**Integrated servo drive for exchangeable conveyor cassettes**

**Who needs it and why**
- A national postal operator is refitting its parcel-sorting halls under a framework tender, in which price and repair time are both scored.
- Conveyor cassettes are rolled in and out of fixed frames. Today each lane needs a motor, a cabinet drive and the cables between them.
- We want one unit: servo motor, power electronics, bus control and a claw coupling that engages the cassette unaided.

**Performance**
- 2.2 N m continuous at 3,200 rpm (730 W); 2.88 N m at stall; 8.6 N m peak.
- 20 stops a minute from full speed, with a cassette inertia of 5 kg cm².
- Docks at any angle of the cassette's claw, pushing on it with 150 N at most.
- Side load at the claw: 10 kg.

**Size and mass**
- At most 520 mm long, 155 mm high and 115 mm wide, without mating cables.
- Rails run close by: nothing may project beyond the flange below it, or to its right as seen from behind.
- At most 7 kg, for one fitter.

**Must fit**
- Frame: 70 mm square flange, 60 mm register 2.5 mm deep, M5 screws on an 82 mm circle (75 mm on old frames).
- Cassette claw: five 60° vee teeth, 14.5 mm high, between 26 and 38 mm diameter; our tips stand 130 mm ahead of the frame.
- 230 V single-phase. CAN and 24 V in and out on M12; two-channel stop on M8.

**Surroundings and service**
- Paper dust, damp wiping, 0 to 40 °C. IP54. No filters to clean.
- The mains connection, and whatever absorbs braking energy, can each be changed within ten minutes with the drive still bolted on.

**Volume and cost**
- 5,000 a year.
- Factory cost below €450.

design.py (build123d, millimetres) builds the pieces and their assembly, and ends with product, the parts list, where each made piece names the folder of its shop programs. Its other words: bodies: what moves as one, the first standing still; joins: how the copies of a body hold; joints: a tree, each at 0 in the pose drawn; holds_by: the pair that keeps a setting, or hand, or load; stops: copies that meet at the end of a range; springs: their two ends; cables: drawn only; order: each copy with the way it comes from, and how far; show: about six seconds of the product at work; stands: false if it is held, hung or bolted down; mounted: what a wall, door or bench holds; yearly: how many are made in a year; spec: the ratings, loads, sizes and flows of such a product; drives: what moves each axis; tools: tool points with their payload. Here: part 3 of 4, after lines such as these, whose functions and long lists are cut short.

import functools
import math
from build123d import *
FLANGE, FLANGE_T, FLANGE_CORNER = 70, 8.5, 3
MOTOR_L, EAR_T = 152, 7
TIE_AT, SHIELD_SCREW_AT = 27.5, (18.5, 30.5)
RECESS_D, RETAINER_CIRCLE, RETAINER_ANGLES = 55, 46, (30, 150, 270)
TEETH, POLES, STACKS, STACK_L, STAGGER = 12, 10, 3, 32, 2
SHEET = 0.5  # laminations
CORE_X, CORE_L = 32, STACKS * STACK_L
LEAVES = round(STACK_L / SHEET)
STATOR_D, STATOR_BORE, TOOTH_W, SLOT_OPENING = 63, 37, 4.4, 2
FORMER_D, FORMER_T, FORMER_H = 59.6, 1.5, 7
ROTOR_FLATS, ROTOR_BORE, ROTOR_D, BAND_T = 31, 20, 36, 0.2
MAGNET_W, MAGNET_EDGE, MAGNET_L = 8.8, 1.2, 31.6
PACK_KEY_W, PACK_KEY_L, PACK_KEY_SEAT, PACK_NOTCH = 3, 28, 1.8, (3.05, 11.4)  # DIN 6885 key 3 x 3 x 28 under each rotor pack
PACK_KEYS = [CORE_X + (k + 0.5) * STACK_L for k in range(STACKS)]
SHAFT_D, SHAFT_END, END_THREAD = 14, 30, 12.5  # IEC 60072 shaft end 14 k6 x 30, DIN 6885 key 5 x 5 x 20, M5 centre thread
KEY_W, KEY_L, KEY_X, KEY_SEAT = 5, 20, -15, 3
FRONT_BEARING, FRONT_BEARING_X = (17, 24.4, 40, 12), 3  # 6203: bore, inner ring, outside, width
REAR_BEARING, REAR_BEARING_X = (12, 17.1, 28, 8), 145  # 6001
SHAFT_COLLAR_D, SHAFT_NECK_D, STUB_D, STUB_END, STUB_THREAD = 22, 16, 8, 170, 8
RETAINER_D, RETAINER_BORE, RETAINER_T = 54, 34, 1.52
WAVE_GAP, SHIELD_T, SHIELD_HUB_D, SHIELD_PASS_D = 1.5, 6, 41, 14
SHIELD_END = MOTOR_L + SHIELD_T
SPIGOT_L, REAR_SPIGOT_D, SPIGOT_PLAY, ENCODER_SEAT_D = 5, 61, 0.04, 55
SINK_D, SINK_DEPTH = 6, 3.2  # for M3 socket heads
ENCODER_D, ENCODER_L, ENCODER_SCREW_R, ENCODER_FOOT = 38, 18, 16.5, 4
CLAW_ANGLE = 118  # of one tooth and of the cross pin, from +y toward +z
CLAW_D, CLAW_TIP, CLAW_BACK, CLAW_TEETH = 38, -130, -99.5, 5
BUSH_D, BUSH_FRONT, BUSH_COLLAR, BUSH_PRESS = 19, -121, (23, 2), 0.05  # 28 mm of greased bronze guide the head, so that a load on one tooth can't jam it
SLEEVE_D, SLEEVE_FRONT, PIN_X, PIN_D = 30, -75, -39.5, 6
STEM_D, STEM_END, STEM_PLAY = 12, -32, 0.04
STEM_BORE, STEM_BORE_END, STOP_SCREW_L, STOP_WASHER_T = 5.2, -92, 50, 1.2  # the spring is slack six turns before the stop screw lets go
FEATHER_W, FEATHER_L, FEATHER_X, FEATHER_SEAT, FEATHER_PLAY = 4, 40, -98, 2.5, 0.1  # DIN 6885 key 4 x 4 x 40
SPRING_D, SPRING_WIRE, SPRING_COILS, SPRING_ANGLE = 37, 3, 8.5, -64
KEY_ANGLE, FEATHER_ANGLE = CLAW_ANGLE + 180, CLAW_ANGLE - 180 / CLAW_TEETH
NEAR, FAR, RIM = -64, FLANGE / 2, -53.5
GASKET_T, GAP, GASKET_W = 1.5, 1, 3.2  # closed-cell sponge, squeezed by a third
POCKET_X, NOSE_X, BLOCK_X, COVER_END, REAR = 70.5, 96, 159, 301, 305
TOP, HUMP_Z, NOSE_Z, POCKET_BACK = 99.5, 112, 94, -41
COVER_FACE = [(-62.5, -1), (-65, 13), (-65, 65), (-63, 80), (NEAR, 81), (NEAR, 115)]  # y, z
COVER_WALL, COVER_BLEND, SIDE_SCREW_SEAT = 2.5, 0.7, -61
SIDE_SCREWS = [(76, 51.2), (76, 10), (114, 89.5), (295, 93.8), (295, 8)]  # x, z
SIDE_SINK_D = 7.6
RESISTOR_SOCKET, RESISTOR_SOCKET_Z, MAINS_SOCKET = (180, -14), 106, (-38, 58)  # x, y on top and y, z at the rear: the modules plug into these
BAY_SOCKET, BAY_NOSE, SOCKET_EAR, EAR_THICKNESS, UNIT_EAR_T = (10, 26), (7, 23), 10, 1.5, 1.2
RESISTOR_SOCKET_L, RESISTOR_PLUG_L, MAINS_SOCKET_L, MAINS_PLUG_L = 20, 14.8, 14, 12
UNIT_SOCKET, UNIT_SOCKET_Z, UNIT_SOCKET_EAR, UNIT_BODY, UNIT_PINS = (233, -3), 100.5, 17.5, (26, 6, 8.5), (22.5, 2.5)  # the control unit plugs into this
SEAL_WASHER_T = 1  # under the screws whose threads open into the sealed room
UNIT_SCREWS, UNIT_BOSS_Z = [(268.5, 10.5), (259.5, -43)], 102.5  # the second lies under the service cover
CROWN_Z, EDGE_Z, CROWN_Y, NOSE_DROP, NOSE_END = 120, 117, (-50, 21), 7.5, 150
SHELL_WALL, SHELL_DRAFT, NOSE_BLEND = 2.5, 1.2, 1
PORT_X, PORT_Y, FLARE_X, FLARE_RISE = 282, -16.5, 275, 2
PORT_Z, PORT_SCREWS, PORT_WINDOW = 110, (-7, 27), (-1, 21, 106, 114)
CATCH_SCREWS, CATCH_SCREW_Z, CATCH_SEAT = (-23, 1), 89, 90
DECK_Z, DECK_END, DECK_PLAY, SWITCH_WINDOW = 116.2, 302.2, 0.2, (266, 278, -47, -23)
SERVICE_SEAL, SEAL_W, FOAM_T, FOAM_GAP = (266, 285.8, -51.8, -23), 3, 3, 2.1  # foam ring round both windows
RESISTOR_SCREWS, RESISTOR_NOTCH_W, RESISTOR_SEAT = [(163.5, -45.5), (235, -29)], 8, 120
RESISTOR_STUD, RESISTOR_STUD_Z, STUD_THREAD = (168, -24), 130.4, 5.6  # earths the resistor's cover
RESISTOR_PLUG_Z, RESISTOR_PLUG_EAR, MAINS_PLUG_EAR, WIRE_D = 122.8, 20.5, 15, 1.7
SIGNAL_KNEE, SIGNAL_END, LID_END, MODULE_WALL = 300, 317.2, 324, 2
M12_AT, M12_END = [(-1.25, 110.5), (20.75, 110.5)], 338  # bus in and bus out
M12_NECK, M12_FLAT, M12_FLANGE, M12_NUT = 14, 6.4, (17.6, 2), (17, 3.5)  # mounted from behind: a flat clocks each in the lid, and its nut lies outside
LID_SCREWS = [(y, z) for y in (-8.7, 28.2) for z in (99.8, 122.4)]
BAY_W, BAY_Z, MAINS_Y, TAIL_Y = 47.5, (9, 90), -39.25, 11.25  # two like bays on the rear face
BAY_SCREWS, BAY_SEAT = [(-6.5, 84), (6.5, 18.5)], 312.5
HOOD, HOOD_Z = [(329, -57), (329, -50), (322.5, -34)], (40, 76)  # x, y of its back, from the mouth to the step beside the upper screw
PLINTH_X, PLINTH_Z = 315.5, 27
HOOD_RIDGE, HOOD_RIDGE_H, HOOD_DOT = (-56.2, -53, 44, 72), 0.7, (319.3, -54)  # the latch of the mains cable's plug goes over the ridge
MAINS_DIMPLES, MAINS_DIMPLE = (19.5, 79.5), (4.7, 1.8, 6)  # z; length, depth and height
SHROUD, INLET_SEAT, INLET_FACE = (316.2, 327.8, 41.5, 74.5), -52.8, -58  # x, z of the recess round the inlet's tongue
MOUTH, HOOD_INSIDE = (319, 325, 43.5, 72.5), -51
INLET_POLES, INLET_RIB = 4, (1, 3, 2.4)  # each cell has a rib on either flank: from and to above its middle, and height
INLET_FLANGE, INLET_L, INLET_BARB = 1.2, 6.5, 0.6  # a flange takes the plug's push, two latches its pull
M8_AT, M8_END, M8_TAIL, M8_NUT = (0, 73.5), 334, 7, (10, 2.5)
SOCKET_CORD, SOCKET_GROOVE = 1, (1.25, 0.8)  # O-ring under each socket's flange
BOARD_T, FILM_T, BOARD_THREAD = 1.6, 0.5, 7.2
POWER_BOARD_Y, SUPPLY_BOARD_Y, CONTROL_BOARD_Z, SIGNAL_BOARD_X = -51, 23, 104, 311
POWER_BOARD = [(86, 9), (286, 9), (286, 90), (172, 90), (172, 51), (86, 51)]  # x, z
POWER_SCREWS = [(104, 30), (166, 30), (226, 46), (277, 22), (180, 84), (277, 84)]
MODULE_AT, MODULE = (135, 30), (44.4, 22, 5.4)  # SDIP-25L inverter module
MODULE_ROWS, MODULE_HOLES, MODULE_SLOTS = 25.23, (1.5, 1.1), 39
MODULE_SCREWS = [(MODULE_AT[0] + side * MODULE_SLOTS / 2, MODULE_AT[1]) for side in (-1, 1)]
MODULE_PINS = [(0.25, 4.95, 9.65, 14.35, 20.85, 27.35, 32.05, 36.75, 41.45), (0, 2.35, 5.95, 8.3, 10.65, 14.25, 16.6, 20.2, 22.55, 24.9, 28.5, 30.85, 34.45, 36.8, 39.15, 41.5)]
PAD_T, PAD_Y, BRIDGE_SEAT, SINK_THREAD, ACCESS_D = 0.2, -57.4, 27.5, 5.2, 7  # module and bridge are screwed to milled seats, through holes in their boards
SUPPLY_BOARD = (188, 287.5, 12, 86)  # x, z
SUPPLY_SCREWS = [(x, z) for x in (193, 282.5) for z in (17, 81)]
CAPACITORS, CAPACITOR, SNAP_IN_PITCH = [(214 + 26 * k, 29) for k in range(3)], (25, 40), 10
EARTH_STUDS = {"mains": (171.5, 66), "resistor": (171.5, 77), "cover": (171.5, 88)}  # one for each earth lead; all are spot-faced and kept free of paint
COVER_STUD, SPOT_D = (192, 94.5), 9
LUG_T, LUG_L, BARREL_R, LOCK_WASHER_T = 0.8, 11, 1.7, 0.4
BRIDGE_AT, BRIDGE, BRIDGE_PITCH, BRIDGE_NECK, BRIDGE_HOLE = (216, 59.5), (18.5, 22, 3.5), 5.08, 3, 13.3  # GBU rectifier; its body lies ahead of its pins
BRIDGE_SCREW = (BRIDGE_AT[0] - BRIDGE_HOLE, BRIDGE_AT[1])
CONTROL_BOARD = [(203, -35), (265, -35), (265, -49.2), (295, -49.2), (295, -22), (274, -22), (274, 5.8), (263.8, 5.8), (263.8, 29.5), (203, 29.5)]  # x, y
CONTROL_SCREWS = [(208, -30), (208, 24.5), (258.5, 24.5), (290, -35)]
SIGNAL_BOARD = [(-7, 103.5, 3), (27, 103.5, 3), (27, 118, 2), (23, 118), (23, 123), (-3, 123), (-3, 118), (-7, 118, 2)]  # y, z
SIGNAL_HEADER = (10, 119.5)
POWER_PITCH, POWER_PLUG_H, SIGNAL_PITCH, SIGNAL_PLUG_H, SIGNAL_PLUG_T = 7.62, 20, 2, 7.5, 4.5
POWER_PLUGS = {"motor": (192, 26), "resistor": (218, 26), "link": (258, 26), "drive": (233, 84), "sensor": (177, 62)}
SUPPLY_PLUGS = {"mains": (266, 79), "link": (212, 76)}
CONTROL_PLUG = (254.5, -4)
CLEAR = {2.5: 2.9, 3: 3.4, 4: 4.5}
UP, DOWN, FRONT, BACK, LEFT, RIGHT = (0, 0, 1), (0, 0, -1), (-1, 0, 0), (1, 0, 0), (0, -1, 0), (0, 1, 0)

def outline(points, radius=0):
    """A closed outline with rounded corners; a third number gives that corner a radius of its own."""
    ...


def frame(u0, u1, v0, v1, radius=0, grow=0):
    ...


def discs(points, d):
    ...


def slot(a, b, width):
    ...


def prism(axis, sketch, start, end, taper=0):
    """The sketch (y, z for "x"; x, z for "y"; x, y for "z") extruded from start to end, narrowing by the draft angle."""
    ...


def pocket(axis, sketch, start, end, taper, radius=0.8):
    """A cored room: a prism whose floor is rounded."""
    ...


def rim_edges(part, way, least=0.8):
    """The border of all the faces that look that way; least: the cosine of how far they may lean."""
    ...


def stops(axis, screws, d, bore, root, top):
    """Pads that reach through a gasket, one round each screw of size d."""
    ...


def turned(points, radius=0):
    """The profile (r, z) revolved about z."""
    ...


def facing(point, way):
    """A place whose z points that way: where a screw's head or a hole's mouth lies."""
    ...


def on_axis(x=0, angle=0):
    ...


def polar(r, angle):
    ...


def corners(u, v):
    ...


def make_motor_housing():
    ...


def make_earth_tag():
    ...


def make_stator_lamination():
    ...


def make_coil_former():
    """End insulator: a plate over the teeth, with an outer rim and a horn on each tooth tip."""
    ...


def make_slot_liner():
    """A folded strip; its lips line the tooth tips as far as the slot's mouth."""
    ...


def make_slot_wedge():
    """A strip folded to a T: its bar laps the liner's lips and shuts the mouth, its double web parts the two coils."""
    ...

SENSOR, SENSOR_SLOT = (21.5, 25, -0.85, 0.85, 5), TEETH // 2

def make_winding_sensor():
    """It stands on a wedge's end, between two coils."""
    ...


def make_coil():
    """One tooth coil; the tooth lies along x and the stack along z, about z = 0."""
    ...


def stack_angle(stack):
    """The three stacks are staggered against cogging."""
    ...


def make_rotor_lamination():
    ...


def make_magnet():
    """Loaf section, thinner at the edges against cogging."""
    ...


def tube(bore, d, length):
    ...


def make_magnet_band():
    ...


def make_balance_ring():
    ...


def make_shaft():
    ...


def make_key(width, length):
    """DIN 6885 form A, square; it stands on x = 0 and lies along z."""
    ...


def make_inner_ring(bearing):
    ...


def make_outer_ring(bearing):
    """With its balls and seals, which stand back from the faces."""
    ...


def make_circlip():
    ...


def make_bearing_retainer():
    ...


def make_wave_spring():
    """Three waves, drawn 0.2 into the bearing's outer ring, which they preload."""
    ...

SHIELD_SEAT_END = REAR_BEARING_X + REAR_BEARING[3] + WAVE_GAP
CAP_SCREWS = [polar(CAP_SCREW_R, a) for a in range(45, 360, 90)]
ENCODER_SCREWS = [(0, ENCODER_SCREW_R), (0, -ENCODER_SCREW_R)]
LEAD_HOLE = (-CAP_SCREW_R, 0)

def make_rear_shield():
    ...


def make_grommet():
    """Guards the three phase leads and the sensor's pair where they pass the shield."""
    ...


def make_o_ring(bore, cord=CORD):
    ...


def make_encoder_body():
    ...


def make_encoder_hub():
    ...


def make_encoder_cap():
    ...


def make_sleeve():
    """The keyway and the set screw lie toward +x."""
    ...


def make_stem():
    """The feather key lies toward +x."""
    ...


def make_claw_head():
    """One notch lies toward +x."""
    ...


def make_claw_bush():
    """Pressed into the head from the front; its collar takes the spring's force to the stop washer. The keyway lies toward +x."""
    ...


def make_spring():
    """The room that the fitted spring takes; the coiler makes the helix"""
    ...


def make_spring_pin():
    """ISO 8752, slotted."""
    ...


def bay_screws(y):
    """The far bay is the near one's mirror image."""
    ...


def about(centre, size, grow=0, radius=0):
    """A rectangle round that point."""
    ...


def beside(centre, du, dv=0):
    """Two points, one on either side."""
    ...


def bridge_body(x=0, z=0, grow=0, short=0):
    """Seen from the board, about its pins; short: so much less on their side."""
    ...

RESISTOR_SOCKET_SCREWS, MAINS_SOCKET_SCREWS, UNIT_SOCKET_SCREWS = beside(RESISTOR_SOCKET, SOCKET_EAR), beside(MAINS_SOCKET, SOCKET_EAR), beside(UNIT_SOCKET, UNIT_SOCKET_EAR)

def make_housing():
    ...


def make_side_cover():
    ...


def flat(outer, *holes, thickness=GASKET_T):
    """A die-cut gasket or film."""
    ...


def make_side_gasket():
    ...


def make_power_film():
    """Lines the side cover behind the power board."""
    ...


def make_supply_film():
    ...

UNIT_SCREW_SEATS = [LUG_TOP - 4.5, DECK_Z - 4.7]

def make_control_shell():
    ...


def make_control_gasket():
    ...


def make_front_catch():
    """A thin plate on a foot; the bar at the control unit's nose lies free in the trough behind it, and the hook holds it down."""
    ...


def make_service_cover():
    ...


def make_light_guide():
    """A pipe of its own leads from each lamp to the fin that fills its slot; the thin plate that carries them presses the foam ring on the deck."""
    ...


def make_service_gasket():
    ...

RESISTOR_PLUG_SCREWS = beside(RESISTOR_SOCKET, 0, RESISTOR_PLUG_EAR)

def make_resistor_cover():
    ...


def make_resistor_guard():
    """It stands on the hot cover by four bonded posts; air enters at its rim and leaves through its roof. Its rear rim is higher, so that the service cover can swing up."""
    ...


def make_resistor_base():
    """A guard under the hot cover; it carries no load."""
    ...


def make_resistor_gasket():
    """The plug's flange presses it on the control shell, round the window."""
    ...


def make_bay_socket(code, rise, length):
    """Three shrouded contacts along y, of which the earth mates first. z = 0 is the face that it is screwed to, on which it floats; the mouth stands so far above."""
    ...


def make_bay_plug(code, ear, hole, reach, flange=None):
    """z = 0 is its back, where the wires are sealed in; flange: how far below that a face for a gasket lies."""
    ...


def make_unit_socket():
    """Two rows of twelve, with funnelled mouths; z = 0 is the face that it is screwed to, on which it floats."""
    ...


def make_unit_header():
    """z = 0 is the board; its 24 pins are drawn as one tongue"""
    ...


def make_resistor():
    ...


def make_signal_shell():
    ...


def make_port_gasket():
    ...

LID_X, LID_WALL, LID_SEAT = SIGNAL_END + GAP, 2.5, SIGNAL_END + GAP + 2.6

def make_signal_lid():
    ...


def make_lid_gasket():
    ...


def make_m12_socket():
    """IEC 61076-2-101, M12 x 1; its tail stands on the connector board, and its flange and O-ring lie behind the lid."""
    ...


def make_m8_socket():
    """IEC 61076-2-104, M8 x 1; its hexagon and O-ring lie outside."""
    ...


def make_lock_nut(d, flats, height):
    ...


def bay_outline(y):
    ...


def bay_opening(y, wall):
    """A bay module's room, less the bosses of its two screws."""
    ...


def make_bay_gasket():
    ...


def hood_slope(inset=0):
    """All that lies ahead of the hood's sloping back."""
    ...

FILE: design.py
def mains_body():
    """A plate with a low plinth, and on that the hood, which looks to the near side."""
    (x1, y0), _, (_, y1) = HOOD
    with BuildPart() as hood:
        add(prism("x", frame(y0, y1, *HOOD_Z, 1), BAY_SEAT, x1, 1))
        add(hood_slope(), mode=Mode.INTERSECT)
        fillet(rim_edges(hood, BACK), 0.5)
    with BuildPart() as part:
        add(prism("x", bay_outline(MAINS_Y), REAR + GAP, BAY_SEAT, 1.5))
        add(prism("x", frame(y0, y1, PLINTH_Z, HOOD_Z[1], 1), BAY_SEAT, PLINTH_X, 1))
        add(hood.part)
        add(prism("x", frame(*HOOD_RIDGE, 0.6), x1, x1 + HOOD_RIDGE_H, 10))
    return part.part


def mains_dimples(wall=0):
    """Two in the plate's near edge, open to the rear; wall: with the wall that goes round each."""
    side, (length, depth, height) = MAINS_Y - BAY_W / 2, MAINS_DIMPLE
    return [prism("x", frame(side - 3, side + depth, z - height / 2, z + height / 2, 0.6 + wall, wall), BAY_SEAT, REAR if wall else BAY_SEAT - length, 2) for z in MAINS_DIMPLES]


def mains_room():
    """It follows plate, plinth and hood, and ends behind the inlet's seat."""
    (x1, y0), _, (_, y1) = HOOD
    roof = BAY_SEAT - MODULE_WALL
    with BuildPart() as hood:
        add(prism("x", frame(HOOD_INSIDE - MODULE_WALL, y1, *HOOD_Z, 1.2, -MODULE_WALL), roof, x1, 1))
        add(hood_slope(1.1 * MODULE_WALL), mode=Mode.INTERSECT)
        fillet(rim_edges(hood, BACK), 0.8)
    with BuildPart() as part:
        add(pocket("x", outline(bay_opening(MAINS_Y, MODULE_WALL)), REAR + GAP, roof, 1.5))
        add(mains_dimples(1.6), mode=Mode.SUBTRACT)
        add(pocket("x", frame(y0, y1, PLINTH_Z, HOOD_Z[1], 1.2, -MODULE_WALL), roof, PLINTH_X - MODULE_WALL, 1))
        add(hood.part)
    return part.part


def boss_core(y, end):
    """Cores out the foot of a bay module's lower screw boss."""
    y, z = bay_screws(y)[1]
    return prism("x", frame(y - 3.2, y + 3.2, BAY_Z[0] + MODULE_WALL, z - 4.5, 0.8), REAR + GAP, end, 2)


def mains_openings():
    """In the hood's near side: the shroud, whose floor is the inlet's seat."""
    return [prism("y", frame(*SHROUD, 0.6), HOOD[0][1], INLET_SEAT, 1.5), prism("y", frame(*MOUTH, 0.8), INLET_SEAT, HOOD_INSIDE + 0.6, 1)]


def hood_dot():
    return prism("z", discs([HOOD_DOT], 1.3), HOOD_Z[1], HOOD_Z[1] - 0.5, 10)


MAINS_PLUG_SCREWS, MAINS_PLUG_X = beside(MAINS_SOCKET, 0, MAINS_PLUG_EAR), BAY_SEAT - MODULE_WALL


def mains_plug_holes():
    return prism("x", discs(MAINS_PLUG_SCREWS, 1.85), MAINS_PLUG_X, HOOD[2][0] - 1, 0.5)


def make_mains_module():
    with BuildPart() as bosses:
        add(prism("x", discs(MAINS_PLUG_SCREWS, 5.4), HOOD[1][0], MAINS_PLUG_X, 1))
        add(hood_slope(1), mode=Mode.INTERSECT)
    with BuildPart() as part:
        add(mains_body())
        add([mains_room(), boss_core(MAINS_Y, BAY_SEAT - MODULE_WALL), *mains_dimples()], mode=Mode.SUBTRACT)
        add(prism("x", discs(bay_screws(MAINS_Y), CLEAR[4] + 0.2), BAY_SEAT, REAR + GAP, 1), mode=Mode.SUBTRACT)
        add(stops("x", bay_screws(MAINS_Y), 4, CLEAR[4] + 0.1, REAR + GAP, REAR))
        add(bosses.part)
        add([mains_plug_holes(), *mains_openings(), hood_dot()], mode=Mode.SUBTRACT)
    return part.part


INLET_CELLS = [sum(MOUTH[2:]) / 2 + (k - (INLET_POLES - 1) / 2) * POWER_PITCH for k in range(INLET_POLES)]  # earth, a blank, neutral and live


def make_mains_inlet():
    """A tongue of four cells, with a spring latch at each end that snaps behind the hood's wall; the contacts on its flanks, between the ribs, are left out"""
    x0, x1, z0, z1 = MOUTH
    floor, back, catch, middle = INLET_SEAT - INLET_FLANGE, INLET_SEAT + INLET_L, HOOD_INSIDE + 0.25, (x0 + x1) / 2
    with BuildPart() as cell:
        add(prism("y", frame(x0, x1, -POWER_PITCH / 2, POWER_PITCH / 2), floor, INLET_FACE))
        chamfer(cell.faces().sort_by(Axis.Y)[0].edges(), 0.2)
        add(prism("y", frame(SHROUD[0] + 0.3, SHROUD[1] - 0.3, *INLET_RIB[:2]), floor, floor - INLET_RIB[2]))
    with BuildPart() as part:
        add(prism("y", frame(*MOUTH, 0.8, -0.08), INLET_SEAT, back))
        add(prism("y", frame(*SHROUD, 0.5, -0.2), floor, INLET_SEAT))
        with Locations(*[(0, 0, z) for z in INLET_CELLS]):
            add(cell.part)
        for z, out in ((z0, -1), (z1, 1)):
            add(prism("x", outline([(catch - 0.4, z), (catch - 0.4, z - 1.8 * out), (back - 0.8, z - 1.8 * out), (back - 0.8, z)]), middle - 1.9, middle + 1.9), mode=Mode.SUBTRACT)
            add(prism("x", outline([(catch, z + INLET_BARB * out), (catch, z - 0.1 * out), (back - 0.8, z - 0.7 * out), (back - 0.8, z - 0.1 * out), (catch + 0.5, z + INLET_BARB * out)]), middle - 1.5, middle + 1.5))
    return part.part


def tail_sinks(d):
    """Round the tail's screws; the lower one runs out at the bottom, which keeps the walls even."""
    upper, (y, z) = bay_screws(TAIL_Y)
    return discs([upper], d) + slot((y, z), (y, z - 15), d)


def tail_room():
    with BuildPart() as part:
        add(prism("x", outline(bay_opening(TAIL_Y, SHELL_WALL)), REAR + GAP, LID_END - SHELL_WALL, 2))
        add(prism("x", tail_sinks(12.6), LID_END, REAR, 2), mode=Mode.SUBTRACT)
        fillet(part.faces().sort_by(Axis.X)[-1].edges(), 1)
    return part.part


def make_control_tail():
    """The part of the control unit that wraps down over the rear; it carries the socket of the stop circuit. It is moulded, and so needs no earth."""
    with BuildPart() as part:
        add(prism("x", bay_outline(TAIL_Y), REAR + GAP, LID_END, 1))
        fillet(part.faces().sort_by(Axis.X)[-1].edges(), 1)
        add([tail_room(), boss_core(TAIL_Y, BAY_SEAT - SHELL_WALL)], mode=Mode.SUBTRACT)
        add(prism("x", tail_sinks(SIDE_SINK_D + 0.6), LID_END, BAY_SEAT, 2), mode=Mode.SUBTRACT)
        add(prism("x", discs(bay_screws(TAIL_Y), CLEAR[4] + 0.4), BAY_SEAT, REAR + GAP, 2), mode=Mode.SUBTRACT)
        add(stops("x", bay_screws(TAIL_Y), 4, CLEAR[4] + 0.1, REAR + GAP, REAR))
        add(prism("x", discs([M8_AT], 8.4), LID_END, LID_END - SHELL_WALL, 3), mode=Mode.SUBTRACT)
    return part.part


# ================================================================ boards and what stands on them
def bare_board(sketch, screws, *windows):
    return flat(sketch, *([discs(screws, 3.2)] if screws else []), *windows, thickness=BOARD_T)


def module_pins(row):
    """From the module's middle; row 0 carries the power."""
    return [(u - MODULE_PINS[1][-1] / 2, (0.5 - row) * MODULE_ROWS) for u in MODULE_PINS[row]]


def make_power_board():
    """Its y is the product's -z, so that its parts look into the housing."""
    pins = [discs([(MODULE_AT[0] + u, v - MODULE_AT[1]) for u, v in module_pins(row)], d) for row, d in enumerate(MODULE_HOLES)]
    return bare_board(outline([(x, -z) for x, z in POWER_BOARD], 2), [(x, -z) for x, z in POWER_SCREWS], discs([(x, -z) for x, z in MODULE_SCREWS], ACCESS_D), *pins)


def make_supply_board():
    snap_ins = [(x, z + side * SNAP_IN_PITCH / 2) for x, z in CAPACITORS for side in (-1, 1)]
    bridge_pins = [(BRIDGE_AT[0], BRIDGE_AT[1] + (k - 1.5) * BRIDGE_PITCH) for k in range(4)]
    return bare_board(frame(*SUPPLY_BOARD, 2), SUPPLY_SCREWS, discs(snap_ins, 2), discs(bridge_pins, 1.6), discs([BRIDGE_SCREW], ACCESS_D))


def make_control_board():
    return bare_board(outline(CONTROL_BOARD, 1.5), CONTROL_SCREWS)


def make_signal_board():
    return bare_board(outline(SIGNAL_BOARD, 1), [])

def module_body():
    """With a slot in each end for its screws."""
    with BuildSketch() as sketch:
        add(about((0, 0), MODULE, radius=1))
        for side in (-1, 1):
            add(slot((side * MODULE_SLOTS / 2, 0), (side * MODULE[0], 0), CLEAR[3]), mode=Mode.SUBTRACT)
    return sketch.sketch


def make_inverter_module():
    """z = 0 is the board; it is soldered in a jig that sets this height, so that the leads bear no load."""
    top, foot = POWER_BOARD_Y - PAD_Y - PAD_T, -BOARD_T - 0.8
    with BuildPart() as part:
        add(prism("z", module_body(), top - MODULE[2], top))
        for row, side, half in ((0, 1, 0.6), (1, -1, 0.3)):
            with Locations(*[(-u, v) for u, v in module_pins(row)]):
                add(prism("x", outline([(side * 0.25, foot), (side * 0.25, 3.5), (-side * 2, 3.5), (-side * 2, 3), (-side * 0.25, 3), (-side * 0.25, foot)]), -half, half))
    return part.part


def make_bridge():
    """z = 0 is the board's back; the body lies behind it on bent leads, and is screwed to the housing's wall, which cools it."""
    wall = SUPPLY_BOARD_Y - BRIDGE_SEAT + PAD_T
    bend, tip = wall + BRIDGE[2] / 2, BOARD_T + 1
    with BuildPart() as part:
        add(prism("z", bridge_body(), wall, wall + BRIDGE[2]))
        with Locations((-BRIDGE_HOLE, 0, 0)):
            Hole(1.8)
        with GridLocations(1, BRIDGE_PITCH, 1, 4):
            add(prism("y", outline([(0.25, tip), (0.25, bend - 0.25), (-BRIDGE_NECK, bend - 0.25), (-BRIDGE_NECK, bend + 0.25), (-0.25, bend + 0.25), (-0.25, tip)]), -0.7, 0.7))
    return part.part


def make_thermal_pad():
    return flat(module_body(), thickness=PAD_T)


def make_bridge_pad():
    return flat(bridge_body(), discs([(-BRIDGE_HOLE, 0)], CLEAR[3]), thickness=PAD_T)


def make_capacitor():
    r, h = CAPACITOR[0] / 2, CAPACITOR[1]
    return turned([(0, 0), (r, 0, 1), (r, 3), (r - 0.8, 4), (r, 5), (r, h, 1), (r - 2.5, h), (r - 2.5, h - 0.3), (0, h - 0.3)])


def make_power_plug(poles, code=0):
    """Header and keyed plug, mated; the wires enter from above. code: where its coding rib stands, so that it fits no other header."""
    half = poles * POWER_PITCH / 2
    with BuildPart() as part:
        add(prism("z", frame(-half - 0.8, half + 0.8, -4.3, 4.3), 0, 12))
        add(prism("z", outline([(-half, -3.3), (half, -3.3), (half, 3), (half - 2, 5), (-half, 5)]), 12, POWER_PLUG_H))
        add(prism("z", about((code * POWER_PITCH / 2, -3.8), (1.5, 1)), 12, POWER_PLUG_H))
        with Locations((0, 0, POWER_PLUG_H)):
            with GridLocations(POWER_PITCH, 1, poles, 1):
                Hole(1.5, 4)
    return part.part


def make_signal_plug(poles):
    half = (poles - 1) * SIGNAL_PITCH / 2
    with BuildPart() as part:
        add(prism("z", frame(-half - 2, half + 2, -SIGNAL_PLUG_T / 2, SIGNAL_PLUG_T / 2), 0, 6))
        add(prism("z", frame(-half - 1.4, half + 1.4, -1.6, 1.6), 6, SIGNAL_PLUG_H))
        add(prism("z", frame(-1, 1, 1.6, SIGNAL_PLUG_T / 2), 6, SIGNAL_PLUG_H))  # key
    return part.part


def make_ring_terminal():
    with BuildPart() as part:
        add(tube(3.2, 6.5, LUG_T))
        add(prism("z", frame(-1.5, 1.5, 2, 6), 0, LUG_T))
        add(prism("y", discs([(0, BARREL_R)], 2 * BARREL_R), 5, LUG_L))
    return part.part


# ================================================================ screws
def make_screw(d, length, head_d, head_h, crown_d=None, drive=6):
    """z = 0 is the face that bears on the work; drive: 6 for a hexagon or lobed socket, 4 for a cross."""
    top = [(head_d / 2, 0.45 * head_h), (crown_d / 2, head_h)] if crown_d else [(head_d / 2, 0.9 * head_h), (0.45 * head_d, head_h)]
    with BuildPart() as part:
        add(turned([(0, -length), (0.38 * d, -length), (d / 2, 0.12 * d - length), (d / 2, 0), (head_d / 2, 0), *top, (0, head_h)]))
        with BuildSketch(Plane.XY.offset(head_h)):
            if drive == 6:
                RegularPolygon((0.3 if crown_d else 0.4) * d, 6, major_radius=False)
            else:
                Rectangle(d, 0.22 * d)
                Rectangle(0.22 * d, d)
        extrude(amount=-0.55 * head_h, mode=Mode.SUBTRACT)
    return part.part


def make_cover_screw():
    """ISO 14580 M4 x 14, six-lobe socket."""
    with BuildPart() as part:
        add(turned([(0, -14), (1.55, -14), (2, -13.5), (2, 0), (3.5, 0), (3.5, 3.1, 1.2), (0, 3.1)]))
        with BuildSketch(Plane.XY.offset(3.1)):
            Circle(1.5)
            with PolarLocations(1.55, 6):
                Circle(0.42)
        extrude(amount=-1.6, mode=Mode.SUBTRACT)
    return part.part


def make_stop_screw():
    """ISO 4017 M5, threaded to the head."""
    with BuildPart() as part:
        with BuildSketch():
            RegularPolygon(4, 6, major_radius=False)
        extrude(amount=3.5)
        add(turned([(0, -STOP_SCREW_L), (1.9, -STOP_SCREW_L), (2.5, 0.6 - STOP_SCREW_L), (2.5, 0), (0, 0)]))
    return part.part


def make_set_screw():
    with BuildPart() as part:
        add(turned([(0, -5), (1.9, -5), (2.5, -4.4), (2.5, 0), (0, 0)]))
        with BuildSketch():
            RegularPolygon(1.25, 6, major_radius=False)
        extrude(amount=-2, mode=Mode.SUBTRACT)
    return part.part


def make_lock_washer():
    """DIN 6798 A, serrated outside."""
    with BuildPart() as part:
        with BuildSketch():
            Circle(3)
            Circle(1.6, mode=Mode.SUBTRACT)
            with PolarLocations(3, 12):
                Rectangle(1.4, 0.4, mode=Mode.SUBTRACT)
        extrude(amount=LOCK_WASHER_T)
    return part.part


def make_sealing_washer():
    return tube(3.1, SINK_D - 0.2, SEAL_WASHER_T)


def make_bonded_seal():
    return tube(4.1, 7.2, SEAL_WASHER_T)


def make_stop_washer():
    return tube(5.3, 15, STOP_WASHER_T)


if __name__ == "__main__":
    HERE = Location()
    on_power_board = lambda x, z, lift=BOARD_T: Plane((x, POWER_BOARD_Y + lift, z), (1, 0, 0), RIGHT).location
    on_supply_board = lambda x, z, lift=BOARD_T: Plane((x, SUPPLY_BOARD_Y - lift, z), (1, 0, 0), LEFT).location
    under_control_board = lambda x, y: Plane((x, y, CONTROL_BOARD_Z), (1, 0, 0), DOWN).location
    on_side = lambda y: Plane.XZ.offset(-y).location
    on_end = lambda x, y=0: Location((x, y, 0)) * Plane.YZ.location
    stator_leaf, rotor_leaf, magnet, coil, liner, former = make_stator_lamination(), make_rotor_lamination(), make_magnet(), make_coil(), make_slot_liner(), make_coil_former()
    wedge, pack_key, balance_ring, capacitor, bay_gasket = make_slot_wedge(), make_key(PACK_KEY_W, PACK_KEY_L), make_balance_ring(), make_capacitor(), make_bay_gasket()
    m12_socket, m12_seal, m12_nut = make_m12_socket(), make_o_ring(M12_NECK, SOCKET_CORD), make_lock_nut(M12_NECK, *M12_NUT)
    link_plug, eight_pole = make_power_plug(2), make_signal_plug(8)
    cover_screw, pan_screw, socket_screw, tie_screw = make_cover_screw(), make_screw(3, 8, 5.6, 2.4, 3.2, 4), make_screw(3, 10, 5.5, 3), make_screw(4, 20, 7, 4)
    catch_screw, encoder_screw, cap_screw = make_screw(3, 12, 5.6, 2.4, 3.2, 4), make_screw(2.5, 10, 4.5, 2.5), make_screw(2.5, 6, 4.5, 2.5)
    lid_screw, plug_screw = make_screw(2.2, 9.5, 4.2, 1.8, 2.8, 4), make_screw(2.2, 6.5, 4.2, 1.8, 2.8, 4)
    module_screw, button_screw = make_screw(3, 10, 5.6, 2.4, 3.2, 4), make_screw(3, 6, 5.7, 1.65, 2.6)
    ring_terminal, lock_washer, earth_screw = make_ring_terminal(), make_lock_washer(), make_screw(3, 6, 5.6, 2.4, 3.2, 4)
    sealing_washer, bonded_seal = make_sealing_washer(), make_bonded_seal()
    earth_studs = [
        *[on_supply_board(*p, 0) * Rotation(0, 0, -90) for p in EARTH_STUDS.values()],
        on_power_board(*COVER_STUD, 0) * Rotation(0, 0, -90),
        Plane((*RESISTOR_STUD, RESISTOR_STUD_Z), FRONT, DOWN).location,
    ]
    stack_middle, key_top = CORE_X + CORE_L / 2, SHAFT_D / 2 - KEY_SEAT + KEY_W
    pan_screws = [
        *[on_axis(FRONT_BEARING_X - RETAINER_T) * facing((*polar(RETAINER_CIRCLE / 2, a), 0), DOWN) for a in RETAINER_ANGLES],
        *[on_supply_board(*p) for p in SUPPLY_SCREWS],
        *[on_power_board(*p) for p in POWER_SCREWS],
        *[under_control_board(*p) for p in CONTROL_SCREWS],
        *[facing((PORT_X + GAP + 3, y, PORT_Z), BACK) for y in PORT_SCREWS],
        *[Location((*p, RESISTOR_SEAT)) for p in RESISTOR_SCREWS],
        *[Location((*p, RESISTOR_SOCKET_Z + EAR_THICKNESS)) for p in RESISTOR_SOCKET_SCREWS],
        *[facing((REAR + EAR_THICKNESS, *p), BACK) for p in MAINS_SOCKET_SCREWS],
        *[facing((*p, RESISTOR_PLUG_Z - EAR_THICKNESS), DOWN) for p in RESISTOR_PLUG_SCREWS],
        on_supply_board(*BRIDGE_SCREW, SUPPLY_BOARD_Y - BRIDGE_SEAT + PAD_T + BRIDGE[2]),
    ]
    assembly = Compound(children=[
        on_axis() * make_motor_housing(),  # Motor housing-1
        Location((0, 0, FLANGE)) * make_earth_tag(),  # Earth tag-1
        *[on_axis(CORE_X + k * SHEET) * stator_leaf for k in range(STACKS * LEAVES)],  # Stator lamination
        on_axis(CORE_X) * Rotation(180, 0, 0) * former,  # Coil former-1
        on_axis(CORE_X + CORE_L) * former,  # Coil former-2
        *[on_axis(CORE_X - FORMER_T, (k + 0.5) * 360 / TEETH) * liner for k in range(TEETH)],  # Slot liner
        *[on_axis(stack_middle, k * 360 / TEETH) * coil for k in range(TEETH)],  # Coil
        *[on_axis(CORE_X - FORMER_T, (k + 0.5) * 360 / TEETH) * wedge for k in range(TEETH)],  # Slot wedge
        on_axis(CORE_X + CORE_L + FORMER_T, (SENSOR_SLOT + 0.5) * 360 / TEETH) * make_winding_sensor(),  # Winding sensor-1
        on_axis(0, KEY_ANGLE) * make_shaft(),  # Shaft-1
        *[on_axis(x, KEY_ANGLE) * Location((ROTOR_BORE / 2 - PACK_KEY_SEAT, 0, 0)) * pack_key for x in PACK_KEYS],  # Pack key
        *[on_axis(CORE_X + k * SHEET, stack_angle(k // LEAVES)) * rotor_leaf for k in range(STACKS * LEAVES)],  # Rotor lamination
        *[on_axis(CORE_X + s * STACK_L + (STACK_L - MAGNET_L) / 2, stack_angle(s) + k * 360 / POLES) * magnet for s in range(STACKS) for k in range(POLES)],  # Magnet
        on_axis(CORE_X) * make_magnet_band(),  # Magnet band-1
        on_axis(CORE_X) * Rotation(180, 0, 0) * balance_ring,  # Balance ring-1
        on_axis(CORE_X + CORE_L) * balance_ring,  # Balance ring-2
        on_axis(FRONT_BEARING_X) * make_inner_ring(FRONT_BEARING),  # Front bearing inner ring-1
        on_axis(FRONT_BEARING_X) * make_outer_ring(FRONT_BEARING),  # Front bearing outer ring-1
        on_axis(REAR_BEARING_X) * make_inner_ring(REAR_BEARING),  # Rear bearing inner ring-1
        on_axis(REAR_BEARING_X) * make_outer_ring(REAR_BEARING),  # Rear bearing outer ring-1
        on_axis(FRONT_BEARING_X - 1) * make_circlip(),  # Circlip-1
        on_axis(FRONT_BEARING_X - RETAINER_T) * make_bearing_retainer(),  # Bearing retainer-1
        on_axis(SHIELD_SEAT_END - WAVE_GAP - 0.2) * make_wave_spring(),  # Wave spring-1
        on_axis() * make_rear_shield(),  # Rear shield-1
        on_axis() * Location(LEAD_HOLE) * make_grommet(),  # Grommet-1
        on_axis(MOTOR_L - SPIGOT_L / 2) * make_o_ring(STATOR_D - 2.5),  # Motor O ring-1
        on_axis(SHIELD_END + SPIGOT_L / 2) * make_o_ring(REAR_SPIGOT_D - 2.5),  # Housing O ring-1
        *[on_axis(SHIELD_END - SINK_DEPTH) * Location(p) * socket_screw for p in corners(*SHIELD_SCREW_AT)],  # Socket screw
        on_axis(SHIELD_END) * make_encoder_body(),  # Encoder body-1
        on_axis(SHIELD_END) * make_encoder_hub(),  # Encoder hub-1
        on_axis(STUB_END + 3) * socket_screw,  # Socket screw-5
        *[on_axis(SHIELD_END + ENCODER_FOOT) * Location(p) * encoder_screw for p in ENCODER_SCREWS],  # Encoder screw
        on_axis(SHIELD_END) * make_encoder_cap(),  # Encoder cap-1
        *[on_axis(SHIELD_END + 2) * Location(p) * cap_screw for p in CAP_SCREWS],  # Cap screw
        *[on_axis(MOTOR_L - EAR_T) * facing((*p, 0), DOWN) * tie_screw for p in corners(TIE_AT, TIE_AT)],  # Motor screw
        on_axis(KEY_X, KEY_ANGLE) * Location((SHAFT_D / 2 - KEY_SEAT, 0, 0)) * make_key(KEY_W, KEY_L),  # Shaft key-1
        on_axis(0, KEY_ANGLE) * make_sleeve(),  # Sleeve-1
        on_axis(KEY_X, KEY_ANGLE) * facing((key_top + 5, 0, 0), BACK) * make_set_screw(),  # Set screw-1
        on_axis(0, FEATHER_ANGLE) * make_stem(),  # Stem-1
        on_axis(PIN_X, CLAW_ANGLE) * facing((1 - SLEEVE_D / 2, 0, 0), BACK) * make_spring_pin(),  # Spring pin-1
        on_axis(FEATHER_X, FEATHER_ANGLE) * Location((STEM_D / 2 - FEATHER_SEAT, 0, 0)) * make_key(FEATHER_W, FEATHER_L),  # Feather key-1
        on_axis(CLAW_BACK, SPRING_ANGLE) * make_spring(),  # Spring-1
        on_axis(0, FEATHER_ANGLE) * make_claw_head(),  # Claw head-1
        on_axis(0, FEATHER_ANGLE) * make_claw_bush(),  # Claw bush-1
        on_axis(BUSH_FRONT - STOP_WASHER_T) * make_stop_washer(),  # Stop washer-1
        on_axis(BUSH_FRONT - STOP_WASHER_T) * Rotation(180, 0, 0) * make_stop_screw(),  # Stop screw-1
        HERE * make_housing(),  # Electronics housing-1
        on_side(FAR - 3) * make_supply_film(),  # Supply film-1
        on_supply_board(*BRIDGE_AT, SUPPLY_BOARD_Y - BRIDGE_SEAT) * make_bridge_pad(),  # Bridge pad-1
        on_supply_board(0, 0, 0) * make_supply_board(),  # Supply board-1
        on_supply_board(*BRIDGE_AT, 0) * make_bridge(),  # Bridge rectifier-1
        *[on_supply_board(*p) * capacitor for p in CAPACITORS],  # Link capacitor
        on_supply_board(*SUPPLY_PLUGS["mains"]) * make_power_plug(2, 1),  # Input plug-1
        on_supply_board(*SUPPLY_PLUGS["link"]) * link_plug,  # Power plug-1
        on_end(REAR) * Location(MAINS_SOCKET) * make_bay_socket(-1, EAR_THICKNESS, MAINS_SOCKET_L),  # Mains socket-1
        Location((*RESISTOR_SOCKET, RESISTOR_SOCKET_Z)) * make_bay_socket(1, RESISTOR_SOCKET_L / 2, RESISTOR_SOCKET_L),  # Resistor socket-1
        Location((*UNIT_SOCKET, UNIT_SOCKET_Z)) * make_unit_socket(),  # Unit socket-1
        *[Location((*p, UNIT_SOCKET_Z + UNIT_EAR_T)) * button_screw for p in UNIT_SOCKET_SCREWS],  # Button screw
        *[stud * ring_terminal for stud in earth_studs],  # Earth terminal
        *[stud * Location((0, 0, LUG_T)) * lock_washer for stud in earth_studs],  # Lock washer
        *[stud * Location((0, 0, LUG_T + LOCK_WASHER_T)) * earth_screw for stud in earth_studs],  # Earth screw
        on_side(RIM) * make_side_gasket(),  # Side gasket-1
        HERE * make_side_cover(),  # Side cover-1
        on_side(COVER_FACE[1][0] + COVER_WALL + FILM_T) * make_power_film(),  # Power film-1
        on_power_board(*MODULE_AT, PAD_Y - POWER_BOARD_Y) * make_thermal_pad(),  # Thermal pad-1
        on_power_board(0, 0, 0) * make_power_board(),  # Power board-1
        on_power_board(*MODULE_AT, 0) * Rotation(0, 180, 0) * make_inverter_module(),  # Inverter module-1
        *[on_power_board(*p, PAD_Y - POWER_BOARD_Y + PAD_T + MODULE[2]) * module_screw for p in MODULE_SCREWS],  # Module screw
        on_power_board(*POWER_PLUGS["link"]) * link_plug,  # Power plug-2
        on_power_board(*POWER_PLUGS["resistor"]) * make_power_plug(2, -1),  # Chopper plug-1
        on_power_board(*POWER_PLUGS["motor"]) * make_power_plug(3),  # Motor plug-1
        on_power_board(*POWER_PLUGS["drive"]) * make_signal_plug(10),  # Drive plug-1
        on_power_board(*POWER_PLUGS["sensor"]) * make_signal_plug(2),  # Sensor plug-1
        *[facing((x, SIDE_SCREW_SEAT, z), LEFT) * cover_screw for x, z in SIDE_SCREWS],  # Cover screw
        Location((0, 0, TOP)) * make_control_gasket(),  # Control gasket-1
        HERE * make_control_shell(),  # Control shell-1
        Location((0, 0, CONTROL_BOARD_Z)) * make_control_board(),  # Control board-1
        under_control_board(*UNIT_SOCKET) * make_unit_header(),  # Unit header-1
        Plane((*CONTROL_PLUG, CONTROL_BOARD_Z + BOARD_T + SIGNAL_PLUG_T / 2), RIGHT, BACK).location * eight_pole,  # Signal plug-1
        *[Location((*p, seat)) * sealing_washer for p, seat in zip(UNIT_SCREWS, UNIT_SCREW_SEATS)],  # Sealing washer
        Location((*UNIT_SCREWS[0], UNIT_SCREW_SEATS[0] + SEAL_WASHER_T)) * make_screw(3, 25, 5.5, 3),  # Top screw-1
        Location((*UNIT_SCREWS[1], UNIT_SCREW_SEATS[1] + SEAL_WASHER_T)) * make_screw(3, 16, 5.5, 3),  # Deck screw-1
        HERE * make_front_catch(),  # Front catch-1
        *[facing((CATCH_SEAT, y, CATCH_SCREW_Z), FRONT) * catch_screw for y in CATCH_SCREWS],  # Catch screw
        Location((0, 0, DECK_Z)) * make_service_gasket(),  # Service gasket-1
        HERE * make_service_cover(),  # Service cover-1
        HERE * make_light_guide(),  # Light guide-1
        Location((0, 0, EDGE_Z)) * make_resistor_gasket(),  # Resistor gasket-1
        HERE * make_resistor_base(),  # Resistor base-1
        HERE * make_resistor(),  # Braking resistor-1
        HERE * make_resistor_cover(),  # Resistor cover-1
        HERE * make_resistor_guard(),  # Resistor guard-1
        Location((*RESISTOR_SOCKET, RESISTOR_PLUG_Z)) * make_bay_plug(1, RESISTOR_PLUG_EAR, CLEAR[3], RESISTOR_PLUG_L, RESISTOR_PLUG_Z - EDGE_Z - FOAM_GAP),  # Resistor plug-1
        on_end(PORT_X) * make_port_gasket(),  # Port gasket-1
        HERE * make_signal_shell(),  # Signal shell-1
        on_end(SIGNAL_END) * make_lid_gasket(),  # Lid gasket-1
        HERE * make_signal_lid(),  # Signal lid-1
        *[on_end(LID_END) * Location(p) * m12_socket for p in M12_AT],  # M12 socket
        *[on_end(LID_END - LID_WALL - SOCKET_GROOVE[1] / 2) * Location(p) * m12_seal for p in M12_AT],  # M12 O ring
        *[on_end(LID_END) * Location(p, 30) * m12_nut for p in M12_AT],  # M12 socket nut
        on_end(SIGNAL_BOARD_X) * make_signal_board(),  # Signal board-1
        Plane((SIGNAL_BOARD_X, *SIGNAL_HEADER), RIGHT, FRONT).location * eight_pole,  # Signal plug-2
        *[on_end(LID_SEAT) * Location(p) * lid_screw for p in LID_SCREWS],  # Lid screw
        on_end(REAR, MAINS_Y) * bay_gasket,  # Bay gasket-1
        on_end(REAR + GASKET_T, TAIL_Y) * Rotation(0, 180, 0) * bay_gasket,  # Bay gasket-2
        HERE * make_mains_module(),  # Mains module-1
        HERE * make_mains_inlet(),  # Mains inlet-1
        on_end(MAINS_PLUG_X) * Location(MAINS_SOCKET) * make_bay_plug(-1, MAINS_PLUG_EAR, 2.6, MAINS_PLUG_L),  # Mains plug-1
        *[facing((MAINS_PLUG_X - EAR_THICKNESS, *p), FRONT) * plug_screw for p in MAINS_PLUG_SCREWS],  # Plug screw
        HERE * make_control_tail(),  # Control tail-1
        on_end(LID_END) * Location(M8_AT) * make_m8_socket(),  # M8 socket-1
        on_end(LID_END + SOCKET_GROOVE[1] / 2) * Location(M8_AT) * make_o_ring(8, SOCKET_CORD),  # M8 O ring-1
        on_end(LID_END - SHELL_WALL - M8_NUT[1]) * Location(M8_AT) * make_lock_nut(8, *M8_NUT),  # M8 socket nut-1
        Plane((LID_END - M8_TAIL, *M8_AT), RIGHT, FRONT).location * make_signal_plug(4),  # Stop plug-1
        *[on_end(BAY_SEAT) * Location(p) * bonded_seal for y in (MAINS_Y, TAIL_Y) for p in bay_screws(y)],  # Bonded seal
        *[on_end(BAY_SEAT + SEAL_WASHER_T) * Location(p) * cover_screw for y in (MAINS_Y, TAIL_Y) for p in bay_screws(y)],  # Cover screw
        *[place * pan_screw for place in pan_screws],  # Pan screw
    ])


# ================================================================ the product
def copies(name, first, last=None):
    """Copies first to last; with one number, so many from the first."""
    return [f"{name}-{k}" for k in (range(first, last + 1) if last else range(1, first + 1))]


def made(folder, material, finish, **more):
    return {"folder": folder, "material": material, "finish": finish, **more}


def bought(name, material, finish, grams, **more):
    return {"bought": name, "material": material, "finish": finish, "grams": grams, **more}


def thread(d, pitch, start, end, male=True):
    return [{"male": male, "d": d, "pitch": pitch, "from": [0, 0, start], "to": [0, 0, end]}]


def put(names, way=None, travel=60, **more):
    return {"put": [names] if isinstance(names, str) else names, **({"from": way, "travel": travel} if way else {}), **more}


def one_by_one(names, way, travel):
    return [put(name, way, travel) for name in names]


def earthing(stud, way, travel):
    return one_by_one([f"{name}-{stud}" for name in ("Earth terminal", "Lock washer", "Earth screw")], way, travel)


def radial(angle):
    return (0, *polar(1, angle))


PAINT, BLACK = "#141416 paint", "#1e1e20 plastic"
CASTING, SPONGE, STAINLESS, NYLON = "aluminium A380", "foam", "stainless steel 303", "PA6-GF30 V0"
STATOR_LEAVES, ROTOR_LEAVES = copies("Stator lamination", STACKS * LEAVES), copies("Rotor lamination", STACKS * LEAVES)
MAGNETS, COILS, LINERS, WEDGES = copies("Magnet", STACKS * POLES), copies("Coil", TEETH), copies("Slot liner", TEETH), copies("Slot wedge", TEETH)
ROTOR_PACKS = [ROTOR_LEAVES[k * LEAVES:(k + 1) * LEAVES] for k in range(STACKS)]

pieces = {
    "Motor housing": made("motor_housing", CASTING, PAINT),
    "Earth tag": made("earth_tag", "aluminium 5052-H32", "aluminium"),
    "Stator lamination": made("stator_lamination", "electrical steel M400-50A", "steel"),
    "Coil former": made("coil_former", "PBT-GF30 V0", "#e6e0cc plastic"),
    "Slot liner": bought("aramid paper slot liner 0.25, class F", "card", "#efe6c4 plastic", 0.6, flexible=True),
    "Slot wedge": bought("aramid paper slot wedge with phase separator 0.25, class F", "card", "#efe6c4 plastic", 0.5, flexible=True),
    "Winding sensor": bought("PT1000 winding temperature sensor in a glass fibre sleeve, with two leads", "ceramic", "white plastic", 0.3),
    "Coil": bought("enamelled copper wire 0.63, class F, 40 turns: stator winding coil of the servo motor", "copper", "copper", 25),
    "Shaft": made("shaft", "steel C45", "steel"),
    "Pack key": bought("DIN6885 parallel key A 3 x 3 x 28", "steel C45", "steel", 1.9),
    "Rotor lamination": made("rotor_lamination", "electrical steel M400-50A", "steel"),
    "Magnet": bought("NdFeB N38SH rotor magnet 8.8 x 2.3 x 31.6", "steel", "nickel", 4),
    "Magnet band": bought("resin-filled glass fibre banding tape 0.2", "fabric", "#c9c48f plastic", 4, flexible=True),
    "Balance ring": made("balance_ring", "brass C360", "brass"),
    "Front bearing inner ring": {"bought": "BEARING 6203"},  # both bearings are 2RS, greased for life
    "Front bearing outer ring": {"bought": "BEARING 6203"},
    "Rear bearing inner ring": {"bought": "BEARING 6001"},
    "Rear bearing outer ring": {"bought": "BEARING 6001"},
    "Circlip": bought("DIN471 circlip 17 x 1", "spring steel", "blackened steel", 0.8, flexible=True),
    "Bearing retainer": made("bearing_retainer", "steel DC01", "zinc steel"),
    "Wave spring": bought("wave washer 22 x 27.6 x 0.4, three waves, 2.1 high when free, bearing preload 60 N", "spring steel", "blackened steel", 0.7, flexible=True),
    "Rear shield": made("rear_shield", CASTING, PAINT),
    "Grommet": bought("silicone cable grommet, 4 mm bore for a 5 mm hole", "silicone", "black rubber", 0.1),
    "Motor O ring": {"bought": "ORING 60.5x1.5"},
    "Housing O ring": {"bought": "ORING 58.5x1.5"},
    "Encoder body": bought("capacitive single-turn absolute sin/cos encoder, 16 periods, 32768 counts, 9 V 50 mA", "PBT-GF30", "#2a4d8f plastic", 32),
    "Encoder hub": bought("capacitive single-turn absolute sin/cos encoder, 16 periods, 32768 counts, 9 V 50 mA", "stainless steel 303", "stainless steel", 14),
    "Encoder cap": made("encoder_cap", NYLON, BLACK),
    "Shaft key": bought("DIN6885 parallel key A 5 x 5 x 20", "steel C45", "steel", 3.7),
    "Sleeve": made("sleeve", STAINLESS, "stainless steel"),
    "Stem": made("stem", STAINLESS, "stainless steel"),
    "Spring pin": bought("ISO8752 spring pin 6 x 28", "spring steel", "blackened steel", 3.8),
    "Feather key": bought("DIN6885 parallel key A 4 x 4 x 40, stainless", "stainless steel 420", "stainless steel", 4.8),
    "Spring": made("spring", "stainless steel 304", "stainless steel"),
    "Claw head": made("claw_head", STAINLESS, "stainless steel"),
    "Claw bush": made("claw_bush", "phosphor bronze", "bronze"),
    "Stop washer": bought("ISO7093 washer M5, stainless", "stainless steel 304", "stainless steel", 1.5),
    "Electronics housing": made("electronics_housing", CASTING, PAINT),
    "Side cover": made("side_cover", CASTING, PAINT),
    "Side gasket": made("side_gasket", SPONGE, "black rubber"),
    "Supply film": made("supply_film", "PC V0", "#d9d9d2 plastic"),
    "Power film": made("power_film", "PC V0", "#d9d9d2 plastic"),
    "Supply board": made("supply_board", "FR4", "green plastic"),
    "Power board": made("power_board", "FR4", "green plastic"),
    "Control board": made("control_board", "FR4", "green plastic"),
    "Signal board": made("signal_board", "FR4", "green plastic"),
    "Bridge rectifier": bought("bridge rectifier GBU8J, 600 V 8 A", "bakelite", "black plastic", 4),
    "Link capacitor": bought("snap-in electrolytic capacitor 330 uF 450 V, 25 x 40", "aluminium", "#1b2a55 plastic", 30),
    "Inverter module": bought("IGBT inverter module STGIPS20K60, 600 V 18 A, SDIP-25L", "bakelite", "black plastic", 13),
    "Thermal pad": bought("thermally conductive silicone foil 44 x 22 x 0.2", "silicone", "#d98fa0 plastic", 0.4),
    "Bridge pad": bought("thermally conductive silicone foil 18 x 22 x 0.2", "silicone", "#d98fa0 plastic", 0.2),
    "Input plug": bought("keyed header and plug, 2 poles, coding A, 7.62 pitch, 400 V 12 A", "PA6", "#3f9b5c plastic", 5),
    "Power plug": bought("keyed header and plug, 2 poles, coding B, 7.62 pitch, 400 V 12 A", "PA6", "#3f9b5c plastic", 5),
    "Chopper plug": bought("keyed header and plug, 2 poles, coding C, 7.62 pitch, 400 V 12 A", "PA6", "#3f9b5c plastic", 5),
    "Motor plug": bought("keyed header and plug, 3 poles, 7.62 pitch, 400 V 12 A", "PA6", "#3f9b5c plastic", 7),

    "Drive plug": bought("keyed header and plug, 10 poles, 2.0 pitch, 2 A", "PA6", "white plastic", 1),
    "Signal plug": bought("keyed header and plug, 8 poles, 2.0 pitch, 2 A", "PA6", "white plastic", 0.8),  # the first has the side-entry header
    "Stop plug": bought("keyed header and plug, 4 poles, 2.0 pitch, 2 A", "PA6", "white plastic", 0.5),
    "Sensor plug": bought("keyed header and plug, 2 poles, 2.0 pitch, 2 A", "PA6", "white plastic", 0.3),
    "Unit header": bought("pin header, 2 x 12 poles, 2.0 pitch, 2 A", "PA6", BLACK, 1),
    "Unit socket": bought("floating panel socket for blind mating, 2 x 12 poles, 2.0 pitch, 2 A", "PA6", BLACK, 2.5),
    "Mains socket": bought("floating panel socket for blind mating, 2 poles and earth, finger-safe, coding A, 400 V 16 A", "PA6", BLACK, 6),
    "Mains plug": bought("panel plug for blind mating, 2 poles and earth, coding A, 400 V 16 A", "PA6", BLACK, 5),
    "Resistor socket": bought("floating panel socket for blind mating, 2 poles and earth, finger-safe, coding B, 400 V 16 A", "PA6", BLACK, 7),
    "Resistor plug": bought("flanged panel plug for blind mating, 2 poles and earth, potted, coding B, 400 V 16 A, IP67", "PPS-GF40", BLACK, 7),
    "Earth terminal": bought("crimp ring terminal M3, 1.5 mm2", "copper", "tin", 0.8),
    "Control gasket": made("control_gasket", SPONGE, "black rubber"),
    "Control shell": made("control_shell", CASTING, PAINT),
    "Front catch": made("front_catch", "PA6-GF30", BLACK),
    "Service gasket": made("service_gasket", SPONGE, "black rubber"),
    "Service cover": made("service_cover", "PC V0", "#16b06a plastic"),
    "Light guide": made("light_guide", "PC", "#3c5a4c plastic"),
    "Resistor gasket": made("resistor_gasket", SPONGE, "black rubber"),
    "Resistor base": made("resistor_base", NYLON, BLACK),
    "Sealing washer": bought("soft aluminium sealing washer 3.1 x 5.8 x 1", "aluminium", "aluminium", 0.05),
    "Bonded seal": bought("bonded sealing washer M4, steel with nitrile lip, 4.1 x 7.2 x 1", "steel", "zinc steel", 0.15),
    "Lock washer": bought("DIN6798 serrated lock washer A 3.2", "spring steel", "zinc steel", 0.05),
    "Braking resistor": bought("flat wire-wound braking resistor 35 ohm 5%, 20 W, IP65, with thermal fuse and two leads", "ceramic", "#d8d4c8 paint", 48),
    "Resistor cover": made("resistor_cover", CASTING, PAINT),
    "Resistor guard": made("resistor_guard", "PPS-GF40", BLACK),  # with a hot-surface sign printed on the plain edge of its roof
    "Port gasket": made("port_gasket", SPONGE, "black rubber"),
    "Signal shell": made("signal_shell", NYLON, BLACK),
    "Lid gasket": made("lid_gasket", SPONGE, "black rubber"),
    "Signal lid": made("signal_lid", NYLON, BLACK),
    "M12 socket": bought("M12 x 1 panel socket for rear mounting, female, A-coded, 5 poles, 60 V 4 A, IP67", "brass C360", "nickel", 17, threads=thread(M12_NECK, 1, M12_NUT[1] + 1, -LID_WALL)),
    "M12 O ring": {"bought": "ORING 14x1"},
    "M8 O ring": {"bought": "ORING 8x1"},
    "M12 socket nut": bought("panel nut M14 x 1", "brass C360", "nickel", 2.8, threads=thread(M12_NECK, 1, 0, M12_NUT[1], False)),
    "M8 socket": bought("M8 x 1 panel socket, 4 poles, 30 V 3 A, IP67", "brass C360", "nickel", 5, threads=thread(8, 0.5, 0, -7)),
    "M8 socket nut": bought("panel nut M8 x 0.5", "brass C360", "nickel", 0.8, threads=thread(8, 0.5, 0, M8_NUT[1], False)),
    "Bay gasket": made("bay_gasket", SPONGE, "black rubber"),
    "Mains module": made("mains_module", NYLON, BLACK),
    "Mains inlet": bought("keyed snap-in mains inlet, 4 cells at 7.62 pitch with 3 poles fitted, 250 V 16 A, IP65", "PA6", BLACK, 7),
    "Control tail": made("control_tail", NYLON, BLACK),
    "Cover screw": bought("ISO14580 six-lobe cheese head screw M4x14", "steel", "zinc steel", 2, threads=thread(4, 0.7, 0, -14)),
    "Top screw": {"bought": "ISO4762 M3x25", "finish": "zinc steel"},
    "Stop screw": {"bought": "ISO4017 M5x50", "finish": "stainless steel"},
    **{name: {"bought": size} for name, size in {
        "Pan screw": "ISO7045 M3x8", "Earth screw": "ISO7045 M3x6", "Module screw": "ISO7045 M3x10", "Catch screw": "ISO7045 M3x12", "Socket screw": "ISO4762 M3x10",
        "Deck screw": "ISO4762 M3x16", "Motor screw": "ISO4762 M4x20", "Encoder screw": "ISO4762 M2.5x10", "Cap screw": "ISO4762 M2.5x6", "Set screw": "ISO4026 M5x5",
        "Button screw": "ISO7380 M3x6", "Lid screw": "TAPPING 2.2x9.5", "Plug screw": "TAPPING 2.2x6.5"}.items()},
}

LOCKED_SCREWS = {"Motor housing-1": copies("Pan screw", 3), "Rear shield-1": copies("Encoder screw", 2), "Electronics housing-1": [*copies("Pan screw", 4, 7), "Pan screw-28"],
                 "Side cover-1": [*copies("Pan screw", 8, 13), *copies("Module screw", 2)], "Control shell-1": copies("Pan screw", 14, 17)}

SUPPLY_HEADERS, POWER_HEADERS = ["Input plug-1", "Power plug-1"], ["Power plug-2", "Chopper plug-1", "Motor plug-1", "Drive plug-1", "Sensor plug-1"]

joins = [
    ["Earth tag-1", "Motor housing-1", "glue"],
    *[[leaf, "Motor housing-1", "press"] for leaf in STATOR_LEAVES],  # the housing is shrunk on
    *[[*pair, "weld"] for pair in zip(STATOR_LEAVES, STATOR_LEAVES[1:])],  # three laser seams along the grooves make one pack
    *[[*pair, "glue"] for pack in ROTOR_PACKS for pair in zip(pack, pack[1:])],  # bonding varnish, baked on a keyed mandrel
    *[[leaf, "Shaft-1", "press"] for leaf in ROTOR_LEAVES],
    *[[key, "Shaft-1", "press"] for key in copies("Pack key", STACKS)],
    ["Coil former-1", STATOR_LEAVES[0], "glue"], ["Coil former-2", STATOR_LEAVES[-1], "glue"],  # impregnating resin binds formers, liners and coils to the whole stack
    *[[liner, "Coil former-1", "glue"] for liner in LINERS],
    *[[wedge, liner, "glue"] for wedge, liner in zip(WEDGES, LINERS)], ["Winding sensor-1", WEDGES[SENSOR_SLOT], "glue"],
    *[[coil, "Coil former-1", "glue"] for coil in COILS],
    *[[magnet, "Magnet band-1", "glue"] for magnet in MAGNETS],
    ["Balance ring-1", "Shaft-1", "press"], ["Balance ring-2", "Shaft-1", "press"],
    ["Front bearing inner ring-1", "Shaft-1", "press"], ["Rear bearing inner ring-1", "Shaft-1", "press"],  # k5 seats, drawn at their nominal size
    ["Circlip-1", "Shaft-1", "snap"], ["Grommet-1", "Rear shield-1", "press"],
    ["Shaft key-1", "Shaft-1", "press"], ["Feather key-1", "Stem-1", "press"], ["Spring pin-1", "Sleeve-1", "press"], ["Spring pin-1", "Stem-1", "press"],
    ["Claw bush-1", "Claw head-1", "press"],
    ["Supply film-1", "Electronics housing-1", "glue"], ["Power film-1", "Side cover-1", "glue"], ["Thermal pad-1", "Side cover-1", "glue"],
    ["Bridge pad-1", "Electronics housing-1", "glue"], ["Side gasket-1", "Side cover-1", "glue"], ["Control gasket-1", "Electronics housing-1", "glue"],
    ["Resistor gasket-1", "Control shell-1", "glue"],  # films, foils and these gaskets are self-adhesive, and are laid from their carrier sheets
    *[[part, "Supply board-1", "solder"] for part in ["Bridge rectifier-1", *copies("Link capacitor", 3), *SUPPLY_HEADERS]],  # the capacitors are bedded in silicone as well
    *[[part, "Power board-1", "solder"] for part in ["Inverter module-1", *POWER_HEADERS]],
    *[[part, "Control board-1", "solder"] for part in ["Unit header-1", "Signal plug-1"]],
    *[[part, "Signal board-1", "solder"] for part in ["Signal plug-2", *copies("M12 socket", 2)]], ["Stop plug-1", "M8 socket-1", "solder"],
    ["Service gasket-1", "Control shell-1", "glue"], ["Light guide-1", "Service cover-1", "weld"], ["Service cover-1", "Control shell-1", "snap"],  # the weld is ultrasonic
